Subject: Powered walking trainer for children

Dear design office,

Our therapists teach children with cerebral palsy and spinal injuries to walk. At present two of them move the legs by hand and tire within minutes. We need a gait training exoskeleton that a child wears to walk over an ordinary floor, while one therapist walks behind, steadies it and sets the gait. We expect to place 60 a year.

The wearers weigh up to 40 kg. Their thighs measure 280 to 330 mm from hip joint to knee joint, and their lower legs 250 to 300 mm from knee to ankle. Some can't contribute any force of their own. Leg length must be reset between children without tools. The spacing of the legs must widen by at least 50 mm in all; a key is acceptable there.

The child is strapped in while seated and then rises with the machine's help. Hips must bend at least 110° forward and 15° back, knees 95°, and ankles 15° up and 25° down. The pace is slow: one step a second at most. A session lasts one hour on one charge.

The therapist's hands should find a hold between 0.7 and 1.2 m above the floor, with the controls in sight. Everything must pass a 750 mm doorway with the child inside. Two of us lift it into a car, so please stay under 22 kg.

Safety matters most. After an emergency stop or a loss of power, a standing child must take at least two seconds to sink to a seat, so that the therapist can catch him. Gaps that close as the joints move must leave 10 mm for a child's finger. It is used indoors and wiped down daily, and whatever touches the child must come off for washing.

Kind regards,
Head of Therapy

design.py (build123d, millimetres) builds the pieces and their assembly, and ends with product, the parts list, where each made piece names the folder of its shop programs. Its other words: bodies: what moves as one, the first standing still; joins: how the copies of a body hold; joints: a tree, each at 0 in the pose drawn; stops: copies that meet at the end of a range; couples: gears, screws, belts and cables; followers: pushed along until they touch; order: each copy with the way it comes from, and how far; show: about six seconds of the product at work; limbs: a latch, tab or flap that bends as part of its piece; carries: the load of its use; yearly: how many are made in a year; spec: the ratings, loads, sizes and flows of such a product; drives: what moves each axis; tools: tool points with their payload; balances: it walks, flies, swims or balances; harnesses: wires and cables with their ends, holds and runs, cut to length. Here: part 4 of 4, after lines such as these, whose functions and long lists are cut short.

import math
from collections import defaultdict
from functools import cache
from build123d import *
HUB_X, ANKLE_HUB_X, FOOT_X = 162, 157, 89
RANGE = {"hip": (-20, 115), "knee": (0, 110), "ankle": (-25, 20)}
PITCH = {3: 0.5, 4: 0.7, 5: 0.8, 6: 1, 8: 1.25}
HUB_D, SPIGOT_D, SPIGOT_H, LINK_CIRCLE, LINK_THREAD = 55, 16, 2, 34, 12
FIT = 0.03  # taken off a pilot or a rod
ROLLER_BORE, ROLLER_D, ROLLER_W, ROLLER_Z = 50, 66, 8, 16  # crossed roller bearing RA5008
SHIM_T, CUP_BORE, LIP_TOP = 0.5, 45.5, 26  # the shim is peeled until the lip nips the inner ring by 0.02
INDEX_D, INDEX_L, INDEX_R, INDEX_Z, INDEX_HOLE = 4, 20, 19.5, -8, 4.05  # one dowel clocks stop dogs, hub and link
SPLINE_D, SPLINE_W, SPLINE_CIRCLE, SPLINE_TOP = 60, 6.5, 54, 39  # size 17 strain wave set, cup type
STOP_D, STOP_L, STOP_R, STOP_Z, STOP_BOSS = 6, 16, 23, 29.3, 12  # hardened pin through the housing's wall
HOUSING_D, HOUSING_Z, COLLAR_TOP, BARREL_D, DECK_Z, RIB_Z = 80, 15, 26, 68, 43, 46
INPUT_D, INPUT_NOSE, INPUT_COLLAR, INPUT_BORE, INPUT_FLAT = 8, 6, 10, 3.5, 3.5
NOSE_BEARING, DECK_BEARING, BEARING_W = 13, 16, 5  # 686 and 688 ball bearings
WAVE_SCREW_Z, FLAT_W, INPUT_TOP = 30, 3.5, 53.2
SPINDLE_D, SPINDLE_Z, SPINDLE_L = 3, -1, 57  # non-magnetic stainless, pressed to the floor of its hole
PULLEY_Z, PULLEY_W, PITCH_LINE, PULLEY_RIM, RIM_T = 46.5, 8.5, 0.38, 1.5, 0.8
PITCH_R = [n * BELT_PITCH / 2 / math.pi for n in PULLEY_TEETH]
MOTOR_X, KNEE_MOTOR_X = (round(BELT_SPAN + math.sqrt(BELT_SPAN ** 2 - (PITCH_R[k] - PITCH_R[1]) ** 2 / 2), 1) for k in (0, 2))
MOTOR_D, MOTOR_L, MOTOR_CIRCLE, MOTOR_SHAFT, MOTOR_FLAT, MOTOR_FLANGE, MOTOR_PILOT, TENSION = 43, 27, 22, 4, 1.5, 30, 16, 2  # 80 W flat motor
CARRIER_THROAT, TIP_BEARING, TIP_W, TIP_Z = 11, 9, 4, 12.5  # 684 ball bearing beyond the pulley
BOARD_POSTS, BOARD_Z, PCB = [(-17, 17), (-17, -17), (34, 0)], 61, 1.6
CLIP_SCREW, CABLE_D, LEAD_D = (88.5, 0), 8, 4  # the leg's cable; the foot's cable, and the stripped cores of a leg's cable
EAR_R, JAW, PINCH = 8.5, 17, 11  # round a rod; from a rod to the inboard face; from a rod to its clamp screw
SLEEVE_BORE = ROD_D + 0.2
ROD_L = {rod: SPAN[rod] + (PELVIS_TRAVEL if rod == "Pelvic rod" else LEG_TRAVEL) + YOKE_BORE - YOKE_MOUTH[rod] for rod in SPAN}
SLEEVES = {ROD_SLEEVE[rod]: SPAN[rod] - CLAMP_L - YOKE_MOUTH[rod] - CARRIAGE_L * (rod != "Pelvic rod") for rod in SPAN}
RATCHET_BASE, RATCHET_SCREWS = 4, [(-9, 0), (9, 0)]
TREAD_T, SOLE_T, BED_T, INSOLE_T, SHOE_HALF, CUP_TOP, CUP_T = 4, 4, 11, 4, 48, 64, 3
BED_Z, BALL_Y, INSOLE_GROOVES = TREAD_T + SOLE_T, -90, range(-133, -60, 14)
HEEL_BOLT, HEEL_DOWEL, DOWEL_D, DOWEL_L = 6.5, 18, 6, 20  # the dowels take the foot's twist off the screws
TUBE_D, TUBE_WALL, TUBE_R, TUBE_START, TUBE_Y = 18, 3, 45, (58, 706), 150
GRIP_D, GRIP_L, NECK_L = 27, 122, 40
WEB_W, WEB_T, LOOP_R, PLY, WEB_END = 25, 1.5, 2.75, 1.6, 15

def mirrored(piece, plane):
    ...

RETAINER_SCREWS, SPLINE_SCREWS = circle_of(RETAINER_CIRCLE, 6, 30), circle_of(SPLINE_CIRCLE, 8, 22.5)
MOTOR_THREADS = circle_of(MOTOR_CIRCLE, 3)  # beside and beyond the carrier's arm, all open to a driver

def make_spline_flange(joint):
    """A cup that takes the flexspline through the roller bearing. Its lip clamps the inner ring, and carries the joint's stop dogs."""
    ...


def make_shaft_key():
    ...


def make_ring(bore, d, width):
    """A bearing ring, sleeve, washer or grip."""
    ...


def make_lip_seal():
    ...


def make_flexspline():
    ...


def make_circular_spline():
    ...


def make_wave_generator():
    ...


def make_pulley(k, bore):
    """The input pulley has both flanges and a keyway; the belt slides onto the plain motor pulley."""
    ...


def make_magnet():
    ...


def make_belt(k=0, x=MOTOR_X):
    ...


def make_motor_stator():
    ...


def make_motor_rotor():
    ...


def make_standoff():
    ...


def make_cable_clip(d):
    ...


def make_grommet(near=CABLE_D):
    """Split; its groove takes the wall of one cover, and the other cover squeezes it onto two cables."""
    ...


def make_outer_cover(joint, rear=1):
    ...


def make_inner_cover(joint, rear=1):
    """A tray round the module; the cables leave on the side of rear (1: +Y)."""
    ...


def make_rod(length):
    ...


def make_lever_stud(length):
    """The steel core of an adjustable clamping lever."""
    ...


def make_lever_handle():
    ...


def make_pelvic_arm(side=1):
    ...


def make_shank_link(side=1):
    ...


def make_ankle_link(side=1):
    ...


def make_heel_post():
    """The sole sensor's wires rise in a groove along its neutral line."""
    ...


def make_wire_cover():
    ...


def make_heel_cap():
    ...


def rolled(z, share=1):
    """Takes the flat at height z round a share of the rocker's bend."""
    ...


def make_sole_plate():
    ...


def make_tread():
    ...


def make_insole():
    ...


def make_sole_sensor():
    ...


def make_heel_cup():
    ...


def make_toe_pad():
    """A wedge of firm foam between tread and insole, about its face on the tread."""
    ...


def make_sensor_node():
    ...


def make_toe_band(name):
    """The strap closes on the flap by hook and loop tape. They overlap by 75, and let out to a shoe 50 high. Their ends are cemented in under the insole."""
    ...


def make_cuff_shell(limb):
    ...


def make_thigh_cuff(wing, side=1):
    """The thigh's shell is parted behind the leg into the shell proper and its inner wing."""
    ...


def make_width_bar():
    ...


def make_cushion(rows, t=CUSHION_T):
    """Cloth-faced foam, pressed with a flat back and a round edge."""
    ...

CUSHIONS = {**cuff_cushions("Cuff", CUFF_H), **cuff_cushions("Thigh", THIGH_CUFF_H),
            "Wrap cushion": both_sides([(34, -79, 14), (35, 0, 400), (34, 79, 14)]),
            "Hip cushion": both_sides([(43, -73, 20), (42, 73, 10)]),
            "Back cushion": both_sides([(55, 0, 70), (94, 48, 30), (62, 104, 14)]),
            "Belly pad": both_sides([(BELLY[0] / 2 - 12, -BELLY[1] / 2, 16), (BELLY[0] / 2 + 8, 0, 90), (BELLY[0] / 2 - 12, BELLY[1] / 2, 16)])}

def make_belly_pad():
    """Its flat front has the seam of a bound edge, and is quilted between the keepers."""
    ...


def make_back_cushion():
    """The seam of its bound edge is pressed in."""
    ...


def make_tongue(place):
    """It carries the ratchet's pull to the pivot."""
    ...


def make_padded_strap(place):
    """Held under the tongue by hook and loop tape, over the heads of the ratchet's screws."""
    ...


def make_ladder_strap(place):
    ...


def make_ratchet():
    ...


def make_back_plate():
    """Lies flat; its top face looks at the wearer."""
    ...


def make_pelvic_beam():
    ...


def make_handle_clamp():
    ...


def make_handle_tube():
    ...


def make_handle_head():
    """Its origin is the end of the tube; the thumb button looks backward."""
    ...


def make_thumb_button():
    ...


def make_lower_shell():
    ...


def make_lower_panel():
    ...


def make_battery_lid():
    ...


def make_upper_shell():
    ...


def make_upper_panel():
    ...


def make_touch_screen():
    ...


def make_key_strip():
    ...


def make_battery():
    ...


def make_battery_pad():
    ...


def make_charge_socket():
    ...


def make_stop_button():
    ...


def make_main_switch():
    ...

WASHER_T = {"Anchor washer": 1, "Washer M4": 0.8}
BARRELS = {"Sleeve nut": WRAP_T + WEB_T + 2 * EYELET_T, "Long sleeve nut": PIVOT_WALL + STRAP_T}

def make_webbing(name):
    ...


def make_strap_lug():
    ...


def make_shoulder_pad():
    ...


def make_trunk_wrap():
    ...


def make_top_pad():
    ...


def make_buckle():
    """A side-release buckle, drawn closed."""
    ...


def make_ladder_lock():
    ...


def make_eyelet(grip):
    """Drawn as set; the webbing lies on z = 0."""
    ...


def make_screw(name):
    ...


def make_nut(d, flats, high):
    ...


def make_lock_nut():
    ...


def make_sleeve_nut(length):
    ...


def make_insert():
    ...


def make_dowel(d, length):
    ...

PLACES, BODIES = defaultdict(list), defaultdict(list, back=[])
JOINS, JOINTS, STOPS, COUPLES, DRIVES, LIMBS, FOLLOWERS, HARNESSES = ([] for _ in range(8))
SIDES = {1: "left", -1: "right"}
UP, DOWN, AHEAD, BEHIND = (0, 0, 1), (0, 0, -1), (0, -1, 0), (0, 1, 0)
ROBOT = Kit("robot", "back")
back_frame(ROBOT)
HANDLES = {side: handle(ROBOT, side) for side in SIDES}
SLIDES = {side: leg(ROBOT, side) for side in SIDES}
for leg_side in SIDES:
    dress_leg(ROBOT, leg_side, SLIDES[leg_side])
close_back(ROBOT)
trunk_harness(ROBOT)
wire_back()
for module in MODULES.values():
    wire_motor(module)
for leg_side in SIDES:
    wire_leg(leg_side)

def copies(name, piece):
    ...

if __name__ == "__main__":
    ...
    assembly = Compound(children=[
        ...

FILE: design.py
        *copies("Heel post", make_heel_post()),  # Heel post
        *copies("Sole plate", make_sole_plate()),  # Sole plate
        *copies("Heel cup", make_heel_cup()),  # Heel cup
        *copies("Heel cap", make_heel_cap()),  # Heel cap
        *copies("Tread", make_tread()),  # Tread
        *copies("Toe pad", make_toe_pad()),  # Toe pad
        *copies("Wire cover", make_wire_cover()),  # Wire cover
        *copies("Insole", make_insole()),  # Insole
        *copies("Toe strap", make_toe_band("Toe strap")),  # Toe strap
        *copies("Toe flap", make_toe_band("Toe flap")),  # Toe flap
        *copies("Back plate", make_back_plate()),  # Back plate
        *copies("Pelvic beam", make_pelvic_beam()),  # Pelvic beam
        *copies("Handle clamp", make_handle_clamp()),  # Handle clamp
        *copies("Handle tube", make_handle_tube()),  # Handle tube
        *copies("Handle head", make_handle_head()),  # Handle head
        *copies("Lower shell", make_lower_shell()),  # Lower shell
        *copies("Upper shell", make_upper_shell()),  # Upper shell
        *copies("Battery lid", make_battery_lid()),  # Battery lid
        *copies("Trunk wrap", make_trunk_wrap()),  # Trunk wrap
        *copies("Strap lug", make_strap_lug()),  # Strap lug
        *copies("Top pad", make_top_pad()),  # Top pad
        *copies("Lower front panel", make_lower_panel()),  # Lower front panel
        *copies("Upper front panel", make_upper_panel()),  # Upper front panel
        *copies("Thigh rod", make_rod(ROD_L["Thigh rod"])),  # Thigh rod
        *copies("Shank rod", make_rod(ROD_L["Shank rod"])),  # Shank rod
        *copies("Pelvic rod", make_rod(ROD_L["Pelvic rod"])),  # Pelvic rod
        *copies("Hip spline flange", make_spline_flange("hip")),  # Hip spline flange
        *copies("Hip outer cover", make_outer_cover("hip")),  # Hip outer cover
        *copies("Left hip inner cover", make_inner_cover("hip", 1)),  # Left hip inner cover
        *copies("Right hip inner cover", make_inner_cover("hip", -1)),  # Right hip inner cover
        *copies("Knee spline flange", make_spline_flange("knee")),  # Knee spline flange
        *copies("Left knee outer cover", make_outer_cover("knee", -1)),  # Left knee outer cover
        *copies("Right knee outer cover", make_outer_cover("knee", 1)),  # Right knee outer cover
        *copies("Left knee inner cover", make_inner_cover("knee", -1)),  # Left knee inner cover
        *copies("Right knee inner cover", make_inner_cover("knee", 1)),  # Right knee inner cover
        *copies("Ankle spline flange", make_spline_flange("ankle")),  # Ankle spline flange
        *copies("Ankle outer cover", make_outer_cover("ankle")),  # Ankle outer cover
        *copies("Left ankle inner cover", make_inner_cover("ankle", -1)),  # Left ankle inner cover
        *copies("Right ankle inner cover", make_inner_cover("ankle", 1)),  # Right ankle inner cover
        *copies("Left pelvic arm", make_pelvic_arm(1)),  # Left pelvic arm
        *copies("Right pelvic arm", make_pelvic_arm(-1)),  # Right pelvic arm
        *copies("Left shank link", make_shank_link(1)),  # Left shank link
        *copies("Right shank link", make_shank_link(-1)),  # Right shank link
        *copies("Left ankle link", make_ankle_link(1)),  # Left ankle link
        *copies("Right ankle link", make_ankle_link(-1)),  # Right ankle link
        *copies("Left thigh cuff shell", make_thigh_cuff(False, 1)),  # Left thigh cuff shell
        *copies("Right thigh cuff shell", make_thigh_cuff(False, -1)),  # Right thigh cuff shell
        *copies("Left thigh cuff wing", make_thigh_cuff(True, 1)),  # Left thigh cuff wing
        *copies("Right thigh cuff wing", make_thigh_cuff(True, -1)),  # Right thigh cuff wing
        *copies("Cuff width bar", make_width_bar()),  # Cuff width bar
        *copies("Shank cuff shell", make_cuff_shell("shank")),  # Shank cuff shell
        *copies("Thigh strap", make_padded_strap("thigh")),  # Thigh strap
        *copies("Shank strap", make_padded_strap("shank")),  # Shank strap
        *copies("Instep strap", make_padded_strap("instep")),  # Instep strap
        *copies("Cuff cushion", make_cushion(CUSHIONS["Cuff cushion"])),  # Cuff cushion
        *copies("Cuff side cushion", make_cushion(CUSHIONS["Cuff side cushion"])),  # Cuff side cushion
        *copies("Thigh cushion", make_cushion(CUSHIONS["Thigh cushion"])),  # Thigh cushion
        *copies("Thigh side cushion", make_cushion(CUSHIONS["Thigh side cushion"])),  # Thigh side cushion
        *copies("Wrap cushion", make_cushion(CUSHIONS["Wrap cushion"])),  # Wrap cushion
        *copies("Hip cushion", make_cushion(CUSHIONS["Hip cushion"])),  # Hip cushion
        *copies("Back cushion", make_back_cushion()),  # Back cushion
        *copies("Belly pad", make_belly_pad()),  # Belly pad
        *copies("Belly strap", make_webbing("Belly strap")),  # Belly strap
        *copies("Left upper belt strap", make_webbing("Left upper belt strap")),  # Left upper belt strap
        *copies("Left lower belt strap", make_webbing("Left lower belt strap")),  # Left lower belt strap
        *copies("Right upper belt strap", make_webbing("Right upper belt strap")),  # Right upper belt strap
        *copies("Right lower belt strap", make_webbing("Right lower belt strap")),  # Right lower belt strap
        *copies("Anchor strap", make_webbing("Anchor strap")),  # Anchor strap
        *copies("Long chest strap", make_webbing("Long chest strap")),  # Long chest strap
        *copies("Short chest strap", make_webbing("Short chest strap")),  # Short chest strap
        *copies("Belly keeper", make_webbing("Belly keeper")),  # Belly keeper
        *copies("Left shoulder strap", make_webbing("Left shoulder strap")),  # Left shoulder strap
        *copies("Right shoulder strap", make_webbing("Right shoulder strap")),  # Right shoulder strap
        *copies("Left shoulder pad", make_shoulder_pad()),  # Left shoulder pad
        *copies("Right shoulder pad", mirrored(make_shoulder_pad(), Plane.XY)),  # Right shoulder pad
        *copies("Motor stator", make_motor_stator()),  # Motor stator
        *copies("Motor rotor", make_motor_rotor()),  # Motor rotor
        *copies("Circular spline", make_circular_spline()),  # Circular spline
        *copies("Flexspline", make_flexspline()),  # Flexspline
        *copies("Wave generator", make_wave_generator()),  # Wave generator
        *copies("Roller bearing inner ring", make_ring(ROLLER_BORE, 57.8, ROLLER_W)),  # Roller bearing inner ring
        *copies("Roller bearing outer ring", make_ring(58.2, ROLLER_D, ROLLER_W)),  # Roller bearing outer ring
        *copies("Deck bearing inner ring", make_ring(INPUT_D, 10.6, BEARING_W)),  # Deck bearing inner ring
        *copies("Deck bearing outer ring", make_ring(11, DECK_BEARING, BEARING_W)),  # Deck bearing outer ring
        *copies("Nose bearing inner ring", make_ring(INPUT_NOSE, 8.2, BEARING_W)),  # Nose bearing inner ring
        *copies("Nose bearing outer ring", make_ring(8.6, NOSE_BEARING, BEARING_W)),  # Nose bearing outer ring
        *copies("Tip bearing inner ring", make_ring(MOTOR_SHAFT, 5.6, TIP_W)),  # Tip bearing inner ring
        *copies("Tip bearing outer ring", make_ring(6, TIP_BEARING, TIP_W)),  # Tip bearing outer ring
        *copies("Shaft key", make_shaft_key()),  # Shaft key
        *copies("Lip seal", make_lip_seal()),  # Lip seal
        *copies("Bearing shim", make_ring(ROLLER_BORE + 0.1, HUB_D, SHIM_T)),  # Bearing shim
        *copies("Input pulley", make_pulley(0, INPUT_D)),  # Input pulley
        *copies("Knee input pulley", make_pulley(2, INPUT_D)),  # Knee input pulley
        *copies("Motor pulley", make_pulley(1, MOTOR_SHAFT + FIT)),  # Motor pulley
        *copies("Belt", make_belt()),  # Belt
        *copies("Knee belt", make_belt(2, KNEE_MOTOR_X)),  # Knee belt
        *copies("Encoder spindle", make_dowel(SPINDLE_D, SPINDLE_L)),  # Encoder spindle
        *copies("Stop pin", make_dowel(STOP_D, STOP_L)),  # Stop pin
        *copies("Index dowel", make_dowel(INDEX_D, INDEX_L)),  # Index dowel
        *copies("Heel dowel", make_dowel(DOWEL_D, DOWEL_L)),  # Heel dowel
        *copies("Encoder magnet", make_magnet()),  # Encoder magnet
        *copies("Standoff", make_standoff()),  # Standoff
        *copies("Cable clip", make_cable_clip(CABLE_D)),  # Cable clip
        *copies("Small cable clip", make_cable_clip(LEAD_D)),  # Small cable clip
        *copies("Cable grommet", make_grommet()),  # Cable grommet
        *copies("Ankle grommet", make_grommet(LEAD_D)),  # Ankle grommet
        *copies("Long rod sleeve", make_ring(SLEEVE_BORE, 2 * EAR_R, SLEEVES["Long rod sleeve"])),  # Long rod sleeve
        *copies("Thigh rod sleeve", make_ring(SLEEVE_BORE, 2 * EAR_R, SLEEVES["Thigh rod sleeve"])),  # Thigh rod sleeve
        *copies("Short rod sleeve", make_ring(SLEEVE_BORE, 2 * EAR_R, SLEEVES["Short rod sleeve"])),  # Short rod sleeve
        *copies("Short lever handle", make_lever_handle()),  # Short lever handle
        *copies("Short lever stud", make_lever_stud(20)),  # Short lever stud
        *copies("Long lever handle", make_lever_handle()),  # Long lever handle
        *copies("Long lever stud", make_lever_stud(45)),  # Long lever stud
        *copies("Thigh ladder strap", make_ladder_strap("thigh")),  # Thigh ladder strap
        *copies("Shank ladder strap", make_ladder_strap("shank")),  # Shank ladder strap
        *copies("Instep ladder strap", make_ladder_strap("instep")),  # Instep ladder strap
        *copies("Thigh tongue", make_tongue("thigh")),  # Thigh tongue
        *copies("Shank tongue", make_tongue("shank")),  # Shank tongue
        *copies("Instep tongue", make_tongue("instep")),  # Instep tongue
        *copies("Ratchet buckle", make_ratchet()),  # Ratchet buckle
        *copies("Buckle", make_buckle()),  # Buckle
        *copies("Ladder lock", make_ladder_lock()),  # Ladder lock
        *copies("Sole sensor", make_sole_sensor()),  # Sole sensor
        *copies("Sole sensor node", make_sensor_node()),  # Sole sensor node
        *copies("Foam grip", make_ring(TUBE_D - 0.6, GRIP_D, GRIP_L)),  # Foam grip
        *copies("Thumb button", make_thumb_button()),  # Thumb button
        *copies("Touch screen", make_touch_screen()),  # Touch screen
        *copies("Key strip", make_key_strip()),  # Key strip
        *copies("Battery", make_battery()),  # Battery
        *copies("Stop button", make_stop_button()),  # Stop button
        *copies("Stop button nut", make_nut(16, 19, 3)),  # Stop button nut
        *copies("Main switch", make_main_switch()),  # Main switch
        *copies("Main switch nut", make_nut(20, 23, 3)),  # Main switch nut
        *copies("Anchor washer", make_ring(4.3, 12, WASHER_T["Anchor washer"])),  # Anchor washer
        *copies("Washer M4", make_ring(4.3, 9, WASHER_T["Washer M4"])),  # Washer M4
        *copies("Insert M3", make_insert()),  # Insert M3
        *copies("Lock nut M3", make_lock_nut()),  # Lock nut M3
        *copies("Long cover screw", make_screw("TAPPING 2.9x13")),  # Long cover screw
        *copies("Sleeve nut", make_sleeve_nut(BARRELS["Sleeve nut"])),  # Sleeve nut
        *copies("Long sleeve nut", make_sleeve_nut(BARRELS["Long sleeve nut"])),  # Long sleeve nut
        *copies("Eyelet", make_eyelet(WEB_T)),  # Eyelet
        *copies("Long eyelet", make_eyelet(WEB_T + PLY)),  # Long eyelet
        *copies("Charge socket", make_charge_socket()),  # Charge socket
        *copies("Charge socket nut", make_nut(8, 11, 2)),  # Charge socket nut
        *copies("Battery pad", make_battery_pad()),  # Battery pad
        *copies("Nut M4", make_nut(4, 7, 3.2)),  # Nut M4
        *copies("Button screw M3x16", make_screw("ISO7380 M3x16")),  # Button screw M3x16
        *copies("Button screw M3x6", make_screw("ISO7380 M3x6")),  # Button screw M3x6
        *copies("Button screw M3x8", make_screw("ISO7380 M3x8")),  # Button screw M3x8
        *copies("Button screw M4x12", make_screw("ISO7380 M4x12")),  # Button screw M4x12
        *copies("Button screw M4x6", make_screw("ISO7380 M4x6")),  # Button screw M4x6
        *copies("Button screw M4x8", make_screw("ISO7380 M4x8")),  # Button screw M4x8
        *copies("Button screw M5x12", make_screw("ISO7380 M5x12")),  # Button screw M5x12
        *copies("Button screw M5x20", make_screw("ISO7380 M5x20")),  # Button screw M5x20
        *copies("Button screw M6x10", make_screw("ISO7380 M6x10")),  # Button screw M6x10
        *copies("Button screw M6x20", make_screw("ISO7380 M6x20")),  # Button screw M6x20
        *copies("Button screw M6x25", make_screw("ISO7380 M6x25")),  # Button screw M6x25
        *copies("Button screw M8x12", make_screw("ISO7380 M8x12")),  # Button screw M8x12
        *copies("Cap screw M3x10", make_screw("ISO4762 M3x10")),  # Cap screw M3x10
        *copies("Cap screw M4x14", make_screw("ISO4762 M4x14")),  # Cap screw M4x14
        *copies("Cap screw M5x16", make_screw("ISO4762 M5x16")),  # Cap screw M5x16
        *copies("Cap screw M5x25", make_screw("ISO4762 M5x25")),  # Cap screw M5x25
        *copies("Cap screw M6x20", make_screw("ISO4762 M6x20")),  # Cap screw M6x20
        *copies("Countersunk screw M3x10", make_screw("ISO10642 M3x10")),  # Countersunk screw M3x10
        *copies("Countersunk screw M3x12", make_screw("ISO10642 M3x12")),  # Countersunk screw M3x12
        *copies("Countersunk screw M4x12", make_screw("ISO10642 M4x12")),  # Countersunk screw M4x12
        *copies("Countersunk screw M5x12", make_screw("ISO10642 M5x12")),  # Countersunk screw M5x12
        *copies("Countersunk screw M5x16", make_screw("ISO10642 M5x16")),  # Countersunk screw M5x16
        *copies("Countersunk screw M5x18", make_screw("ISO10642 M5x18")),  # Countersunk screw M5x18
        *copies("Countersunk screw M5x20", make_screw("ISO10642 M5x20")),  # Countersunk screw M5x20
        *copies("Countersunk screw M6x16", make_screw("ISO10642 M6x16")),  # Countersunk screw M6x16
        *copies("Set screw M3x3", make_screw("ISO4026 M3x3")),  # Set screw M3x3
        *copies("Cover screw", make_screw("TAPPING 2.9x9.5")),  # Cover screw
    ])

TEAL, BLACK, CLOTH, WEB, STAINLESS = "#3f9fb0 paint", "#1b1c1e anodised", "#1d1e22 fabric", "#26282d fabric", "stainless steel 303"
ROD_STEEL = "stainless steel 420"
BRIGHT = {"finish": "stainless steel"}
MOTOR = "flat brushless motor 43 mm, open rotor, 24 V 80 W, with 3.3 V Hall sensors and a 10k thermistor in the winding"
REDUCER = "strain wave reducer set, high-torque cup type, size 17, 100:1"
ROLLER = "crossed roller bearing RA5008UU, 50 x 66 x 8"


def made(name, material, finish):
    return {name: {"folder": name.lower().replace(" ", "_"), "material": material, "finish": finish}}


def bought(what, finish=None, material=None, grams=None, **words):
    return {"bought": what, **{k: v for k, v in (("finish", finish), ("material", material), ("grams", grams)) if v}, **words}


def thread(male, d, start, end, pitch=None):
    return {"male": male, "d": d, "pitch": pitch or PITCH[d], "from": start, "to": end}


def pose(left, right, seconds):
    """Hip, knee and ankle of each leg."""
    return {"move": {f"{side} {joint}": angle for side, angles in (("left", left), ("right", right)) for joint, angle in zip(RANGE, angles)}, "seconds": seconds}


STAND, SWING, STRIKE, PUSH = (0, 0, 0), (30, 58, 16), (22, 4, 0), (-16, 12, 6)

product = {
    "name": "Children's gait training exoskeleton",
    "yearly": 60,
    "pieces": {
        **made("Drive housing", "aluminium 7075-T6", BLACK),
        **made("Bearing retainer", "aluminium 7075-T6", BLACK),
        **made("Output hub", "aluminium 7075-T6", "aluminium"),
        **made("Input shaft", STAINLESS, "stainless steel"),
        **made("Motor carrier", "aluminium 7075-T6", "aluminium"),
        **made("Encoder spindle", STAINLESS, "stainless steel"),
        **made("Magnet cup", "aluminium 6061-T6", "aluminium"),
        **made("Servo board", "FR4", "green plastic"),
        **made("Main board", "FR4", "green plastic"),
        **made("Rod clamp", "aluminium 7075-T6", BLACK),
        **made("Rod yoke", "aluminium 7075-T6", BLACK),
        **made("Thigh yoke", "aluminium 7075-T6", BLACK),
        **made("Cuff carriage", "aluminium 7075-T6", BLACK),
        **made("Cuff bracket", "aluminium 6061-T6", BLACK),
        **made("Heel block", "aluminium 7075-T6", BLACK),
        **made("Heel post", "aluminium 7075-T6", BLACK),
        **made("Sole plate", "aluminium 7075-T6", BLACK),
        **made("Heel cup", "PA12", "black plastic"),
        **made("Heel cap", "PA12", TEAL),
        **made("Tread", "rubber NR", "black rubber"),
        **made("Toe pad", "foam", "black rubber"),
        **made("Wire cover", "ABS", "black plastic"),
        **made("Insole", "foam", CLOTH),
        **made("Toe strap", "fabric", CLOTH),
        **made("Toe flap", "fabric", CLOTH),
        **made("Back plate", "aluminium 7075-T6", BLACK),
        **made("Pelvic beam", "aluminium 6061-T6", BLACK),
        **made("Handle clamp", "aluminium 6061-T6", BLACK),
        **made("Handle tube", "aluminium 6061-T6", BLACK),
        **made("Handle head", "PA12", TEAL),
        **made("Lower shell", "PA12", TEAL),
        **made("Upper shell", "PA12", TEAL),
        **made("Battery lid", "ABS", "light grey paint"),
        **made("Trunk wrap", "aluminium 5052-H32", "black paint"),
        **made("Strap lug", "aluminium 5052-H32", BLACK),
        **made("Top pad", "foam", CLOTH),
        **made("Lower front panel", "PA12", TEAL),
        **made("Upper front panel", "ABS", TEAL),
        **made("Thigh rod", ROD_STEEL, "stainless steel"),
        **made("Shank rod", ROD_STEEL, "stainless steel"),
        **made("Pelvic rod", ROD_STEEL, "stainless steel"),
        **made("Hip spline flange", "aluminium 7075-T6", "aluminium"),
        **made("Hip outer cover", "PA12", TEAL),
        **made("Left hip inner cover", "PA12", TEAL),
        **made("Right hip inner cover", "PA12", TEAL),
        **made("Knee spline flange", "aluminium 7075-T6", "aluminium"),
        **made("Left knee outer cover", "PA12", TEAL),
        **made("Right knee outer cover", "PA12", TEAL),
        **made("Left knee inner cover", "PA12", TEAL),
        **made("Right knee inner cover", "PA12", TEAL),
        **made("Ankle spline flange", "aluminium 7075-T6", "aluminium"),
        **made("Ankle outer cover", "PA12", TEAL),
        **made("Left ankle inner cover", "PA12", TEAL),
        **made("Right ankle inner cover", "PA12", TEAL),
        **made("Left pelvic arm", "aluminium 7075-T6", BLACK),
        **made("Right pelvic arm", "aluminium 7075-T6", BLACK),
        **made("Left shank link", "aluminium 7075-T6", BLACK),
        **made("Right shank link", "aluminium 7075-T6", BLACK),
        **made("Left ankle link", "aluminium 7075-T6", BLACK),
        **made("Right ankle link", "aluminium 7075-T6", BLACK),
        **made("Left thigh cuff shell", "PA12", "black plastic"),
        **made("Right thigh cuff shell", "PA12", "black plastic"),
        **made("Left thigh cuff wing", "PA12", "black plastic"),
        **made("Right thigh cuff wing", "PA12", "black plastic"),
        **made("Cuff width bar", "aluminium 7075-T6", BLACK),
        **made("Shank cuff shell", "PA12", "black plastic"),
        **made("Thigh strap", "fabric", CLOTH),
        **made("Shank strap", "fabric", CLOTH),
        **made("Instep strap", "fabric", CLOTH),
        **made("Cuff cushion", "foam", CLOTH),
        **made("Cuff side cushion", "foam", CLOTH),
        **made("Thigh cushion", "foam", CLOTH),
        **made("Thigh side cushion", "foam", CLOTH),
        **made("Wrap cushion", "foam", CLOTH),
        **made("Hip cushion", "foam", CLOTH),
        **made("Back cushion", "foam", CLOTH),
        **made("Belly pad", "foam", CLOTH),
        **made("Belly strap", "fabric", WEB),
        **made("Left upper belt strap", "fabric", WEB),
        **made("Left lower belt strap", "fabric", WEB),
        **made("Right upper belt strap", "fabric", WEB),
        **made("Right lower belt strap", "fabric", WEB),
        **made("Anchor strap", "fabric", WEB),
        **made("Long chest strap", "fabric", WEB),
        **made("Short chest strap", "fabric", WEB),
        **made("Belly keeper", "fabric", WEB),
        **made("Left shoulder strap", "fabric", WEB),
        **made("Right shoulder strap", "fabric", WEB),
        **made("Left shoulder pad", "fabric", CLOTH),
        **made("Right shoulder pad", "fabric", CLOTH),
        "Motor stator": bought(MOTOR, "steel", "steel", 96, threads=[thread(False, 3, (*p, 0), (*p, -4.5)) for p in MOTOR_THREADS]),
        "Motor rotor": bought(MOTOR, "steel", "steel", 51),
        "Circular spline": bought(REDUCER, "steel", "steel", 64, threads=[thread(False, 3, (*p, 0), (*p, -SPLINE_W)) for p in SPLINE_SCREWS]),
        "Flexspline": bought(REDUCER, "steel", "steel", 24),
        "Wave generator": bought(REDUCER, "steel", "steel", 56, threads=[thread(False, 3, (7, 0, WAVE_SCREW_Z - SPLINE_TOP), (INPUT_D / 2, 0, WAVE_SCREW_Z - SPLINE_TOP))]),
        "Roller bearing inner ring": bought(ROLLER, "steel", "steel", 37),
        "Roller bearing outer ring": bought(ROLLER, "steel", "steel", 43),
        "Deck bearing inner ring": bought("BEARING 688"),
        "Deck bearing outer ring": bought("BEARING 688"),
        "Nose bearing inner ring": bought("BEARING 686"),
        "Nose bearing outer ring": bought("BEARING 686"),
        "Tip bearing inner ring": bought("BEARING 684"),
        "Tip bearing outer ring": bought("BEARING 684"),
        "Lip seal": bought("lip seal G55x63x5", "black rubber", "rubber NBR", 7),
        "Bearing shim": bought("laminated shim ring 50 x 55 x 0.7, layers of 0.025", "stainless steel", "stainless steel 304", 1.6),
        "Input pulley": bought("timing pulley GT3 3M, 24 teeth, two flanges, 8 mm bore with keyway", "aluminium", "aluminium", 8, threads=[thread(False, 3, (PITCH_R[0] - 1, 0, PULLEY_W / 2), (INPUT_D / 2, 0, PULLEY_W / 2))]),
        "Knee input pulley": bought("timing pulley GT3 3M, 28 teeth, two flanges, 8 mm bore with keyway", "aluminium", "aluminium", 11, threads=[thread(False, 3, (PITCH_R[2] - 1, 0, PULLEY_W / 2), (INPUT_D / 2, 0, PULLEY_W / 2))]),
        "Motor pulley": bought("timing pulley GT3 3M, 16 teeth, no flange, 4 mm bore", "steel", "steel", 8, threads=[thread(False, 3, (PITCH_R[1] - 1, 0, PULLEY_W / 2), (MOTOR_SHAFT / 2, 0, PULLEY_W / 2))]),
        "Belt": bought("timing belt GT3 186-3MGT-6", "black rubber", "rubber CR", 3),
        "Knee belt": bought("timing belt GT3 192-3MGT-6", "black rubber", "rubber CR", 3),
        "Shaft key": bought("parallel key DIN 6885 A, 2 x 2 x 6", "steel", "steel C45", 0.2),
        "Stop pin": bought("hardened dowel pin ISO 8734, 6 x 16", "steel", "bearing steel 100Cr6", 3.5),
        "Index dowel": bought("ISO2338 4x20"),
        "Heel dowel": bought("hardened dowel pin ISO 8734, 6 x 20", "steel", "bearing steel 100Cr6", 4.4),
        "Encoder magnet": bought("disc magnet 6 x 2.5, N35H, magnetised across", "nickel", "steel", 0.5),
        "Standoff": bought("hexagon spacer M3 x 15, male and female", "brass", "brass", 2.5, threads=[thread(True, 3, (0, 0, 0), (0, 0, -5)), thread(False, 3, (0, 0, BOARD_Z - RIB_Z), (0, 0, BOARD_Z - RIB_Z - 7))]),
        "Cable clip": bought("P-clip for 8 mm cable", "black plastic", "PA6", 0.6),
        "Small cable clip": bought("P-clip for 4 mm cable", "black plastic", "PA6", 0.3),
        "Cable grommet": bought("split strain-relief grommet for two 8 mm cables", "black rubber", "rubber EPDM", 1.5),
        "Ankle grommet": bought("split strain-relief grommet for an 8 mm and a 4 mm cable", "black rubber", "rubber EPDM", 1.7),
        **made("Long rod sleeve", "acetal (POM)", "black plastic"),
        **made("Thigh rod sleeve", "acetal (POM)", "black plastic"),
        **made("Short rod sleeve", "acetal (POM)", "black plastic"),
        "Short lever handle": bought("adjustable clamping lever 63 mm, stud M6 x 20", "black paint", "PA6-GF30", 9),
        "Short lever stud": bought("adjustable clamping lever 63 mm, stud M6 x 20", "stainless steel", "steel", 18, threads=[thread(True, 6, (0, 0, 0), (0, 0, -20))]),
        "Long lever handle": bought("adjustable clamping lever 63 mm, stud M6 x 45", "black paint", "PA6-GF30", 9),
        "Long lever stud": bought("adjustable clamping lever 63 mm, stud M6 x 45", "stainless steel", "steel", 23, threads=[thread(True, 6, (0, 0, 0), (0, 0, -45))]),
        "Thigh ladder strap": bought("toothed ladder strap 20 x 2.5 x 205, 70 Shore D", "black plastic", "TPU", 13),
        "Shank ladder strap": bought("toothed ladder strap 20 x 2.5 x 160, 70 Shore D", "black plastic", "TPU", 10),
        "Instep ladder strap": bought("toothed ladder strap 20 x 2.5 x 185, 70 Shore D", "black plastic", "TPU", 11),
        "Thigh tongue": bought("ratchet tongue strap 25 x 2.5 x 140, 70 Shore D", "black plastic", "TPU", 10),
        "Shank tongue": bought("ratchet tongue strap 25 x 2.5 x 140, 70 Shore D", "black plastic", "TPU", 10),
        "Instep tongue": bought("ratchet tongue strap 25 x 2.5 x 175, 70 Shore D", "black plastic", "TPU", 12),
        "Ratchet buckle": bought("ratchet buckle for 20 mm ladder strap", "blackened steel", "aluminium", 22, threads=[thread(False, 4, (*p, 0), (*p, RATCHET_BASE)) for p in RATCHET_SCREWS]),
        "Buckle": bought("side-release buckle 25 mm", "dark grey plastic", "acetal (POM)", 12),
        "Ladder lock": bought("ladder lock 25 mm", "dark grey plastic", "acetal (POM)", 4),
        "Sole sensor": bought("force-sensing insole film, heel and ball", "clear", "PET", 3),
        "Sole sensor node": bought("CAN sensor module with 120 ohm termination, 2 analogue inputs, 24 V 0.3 W", "black plastic", "ABS", 8),
        "Foam grip": bought("foam grip sleeve for 18 mm tube, 27 x 122", "black rubber", "foam", 12),
        "Thumb button": bought("press-in push button 16 mm, 24 V 0.1 A", "#7a3434 plastic", "PC", 5),
        "Touch screen": bought("8 inch Android touch panel 5 V 5 W", "black plastic", "glass", 330),
        "Key strip": bought("membrane key strip, 4 keys and green lamp, 3.3 V", "dark grey plastic", "PET", 4),
        "Battery": bought("lithium-ion battery pack 7S2P 25.2 V 6 Ah, 20 A cells, with 30 A fuse, protection board and thermistor", "black plastic", "ABS", 760),
        "Stop button": bought("emergency stop button 16 mm, two break contacts, 30 V 2 A", "#c0281e plastic", "PC", 23, threads=[thread(True, 16, (0, 0, 0), (0, 0, -12), 1)]),
        "Stop button nut": bought("panel nut M16 x 1", "black plastic", "PA6", 1, threads=[thread(False, 16, (0, 0, 0), (0, 0, 3), 1)]),
        "Main switch": bought("round rocker switch 20 mm, 30 V 6 A", "black plastic", "PA6", 7, threads=[thread(True, 20, (0, 0, 0), (0, 0, -10), 1)]),
        "Main switch nut": bought("panel nut M20 x 1", "black plastic", "PA6", 1, threads=[thread(False, 20, (0, 0, 0), (0, 0, 3), 1)]),
        "Anchor washer": bought("large washer ISO 7093, 4.3 x 12 x 1", "stainless steel", "stainless steel 304", 0.8),
        "Washer M4": bought("ISO7089 M4"),
        "Insert M3": bought("INSERT M3x5"),
        "Lock nut M3": bought("ISO10511 M3"),
        "Long cover screw": bought("TAPPING 2.9x13"),
        "Sleeve nut": bought("flat-head sleeve nut M4, barrel 6 x 5.3", "blackened steel", "steel", 1.3, threads=[thread(False, 4, (0, 0, -BARRELS["Sleeve nut"]), (0, 0, 1))]),
        "Long sleeve nut": bought("flat-head sleeve nut M4, barrel 6 x 7.5", "stainless steel", "steel", 1.6, threads=[thread(False, 4, (0, 0, -BARRELS["Long sleeve nut"]), (0, 0, 1))]),
        "Eyelet": bought("eyelet with washer, 6 mm bore, for 1.5 mm webbing", "nickel", "brass", 0.8),
        "Long eyelet": bought("eyelet with washer, 6 mm bore, for 3 mm webbing", "nickel", "brass", 1),
        "Charge socket": bought("panel socket 5.5 x 2.1, 30 V 3 A", "nickel", "brass", 4, threads=[thread(True, 8, (0, 0, 0), (0, 0, -8), 0.75)]),
        "Charge socket nut": bought("panel nut M8 x 0.75", "nickel", "brass", 1, threads=[thread(False, 8, (0, 0, 0), (0, 0, 2), 0.75)]),
        **made("Battery pad", "foam", "black rubber"),
        "Nut M4": bought("ISO4032 M4"),
        "Button screw M3x16": bought("ISO7380 M3x16"),
        "Button screw M3x6": bought("ISO7380 M3x6", **BRIGHT),
        "Button screw M3x8": bought("ISO7380 M3x8"),
        "Button screw M4x12": bought("ISO7380 M4x12", **BRIGHT),
        "Button screw M4x6": bought("ISO7380 M4x6"),
        "Button screw M4x8": bought("ISO7380 M4x8", **BRIGHT),
        "Button screw M5x12": bought("ISO7380 M5x12"),
        "Button screw M5x20": bought("ISO7380 M5x20"),
        "Button screw M6x10": bought("ISO7380 M6x10", **BRIGHT),
        "Button screw M6x20": bought("ISO7380 M6x20"),
        "Button screw M6x25": bought("ISO7380 M6x25", **BRIGHT),
        "Button screw M8x12": bought("ISO7380 M8x12"),
        "Cap screw M3x10": bought("ISO4762 M3x10"),
        "Cap screw M4x14": bought("ISO4762 M4x14"),
        "Cap screw M5x16": bought("ISO4762 M5x16", **BRIGHT),
        "Cap screw M5x25": bought("ISO4762 M5x25"),
        "Cap screw M6x20": bought("ISO4762 M6x20"),
        "Countersunk screw M3x10": bought("ISO10642 M3x10"),
        "Countersunk screw M3x12": bought("ISO10642 M3x12"),
        "Countersunk screw M4x12": bought("ISO10642 M4x12", **BRIGHT),
        "Countersunk screw M5x12": bought("ISO10642 M5x12"),
        "Countersunk screw M5x16": bought("ISO10642 M5x16"),
        "Countersunk screw M5x18": bought("ISO10642 M5x18", **BRIGHT),
        "Countersunk screw M5x20": bought("ISO10642 M5x20", **BRIGHT),
        "Countersunk screw M6x16": bought("ISO10642 M6x16"),
        "Set screw M3x3": bought("ISO4026 M3x3"),
        "Cover screw": bought("TAPPING 2.9x9.5"),
    },
    "bodies": BODIES, "joins": JOINS, "joints": JOINTS, "stops": STOPS, "couples": COUPLES, "drives": DRIVES, "harnesses": HARNESSES, "order": ROBOT.steps,
    "limbs": LIMBS, "followers": FOLLOWERS,
    "balances": True,  # it walks, but a therapist steadies it by the handles, and it is parked seated
    # The 6.4 kg leg of a 40 kg child hangs in the cuffs; 2.6 kg at the sole have the same moment about the hip
    "tools": [{"on": f"Sole plate-{k}", "at": [side * FOOT_X, -40, BED_Z], "payload_kg": 2.6} for k, side in enumerate(SIDES, 1)],
    "carries": [{"on": ["Insole-1", "Insole-2"], "newtons": 400}],
    "show": [pose(SWING, STAND, 0.8), pose(STRIKE, PUSH, 0.8), pose(STAND, SWING, 0.8), pose(PUSH, STRIKE, 0.8), pose(SWING, STAND, 0.8),
             pose(STRIKE, PUSH, 0.8), pose(STAND, STAND, 1.2)],
    "spec": {"grams": 17000,
             "size": [None, None, 1002], "volts": 25.2, "watts": 120, "run_hours": 1,
             "loads": [{"on": "Sole plate-1", "newtons": 580, "way": UP, "at": [FOOT_X, *tuple((rolled(TREAD_T) * Pos(0, BALL_Y, TREAD_T)).position)[1:]]}]},  # wearer and robot on the ball of one foot
}
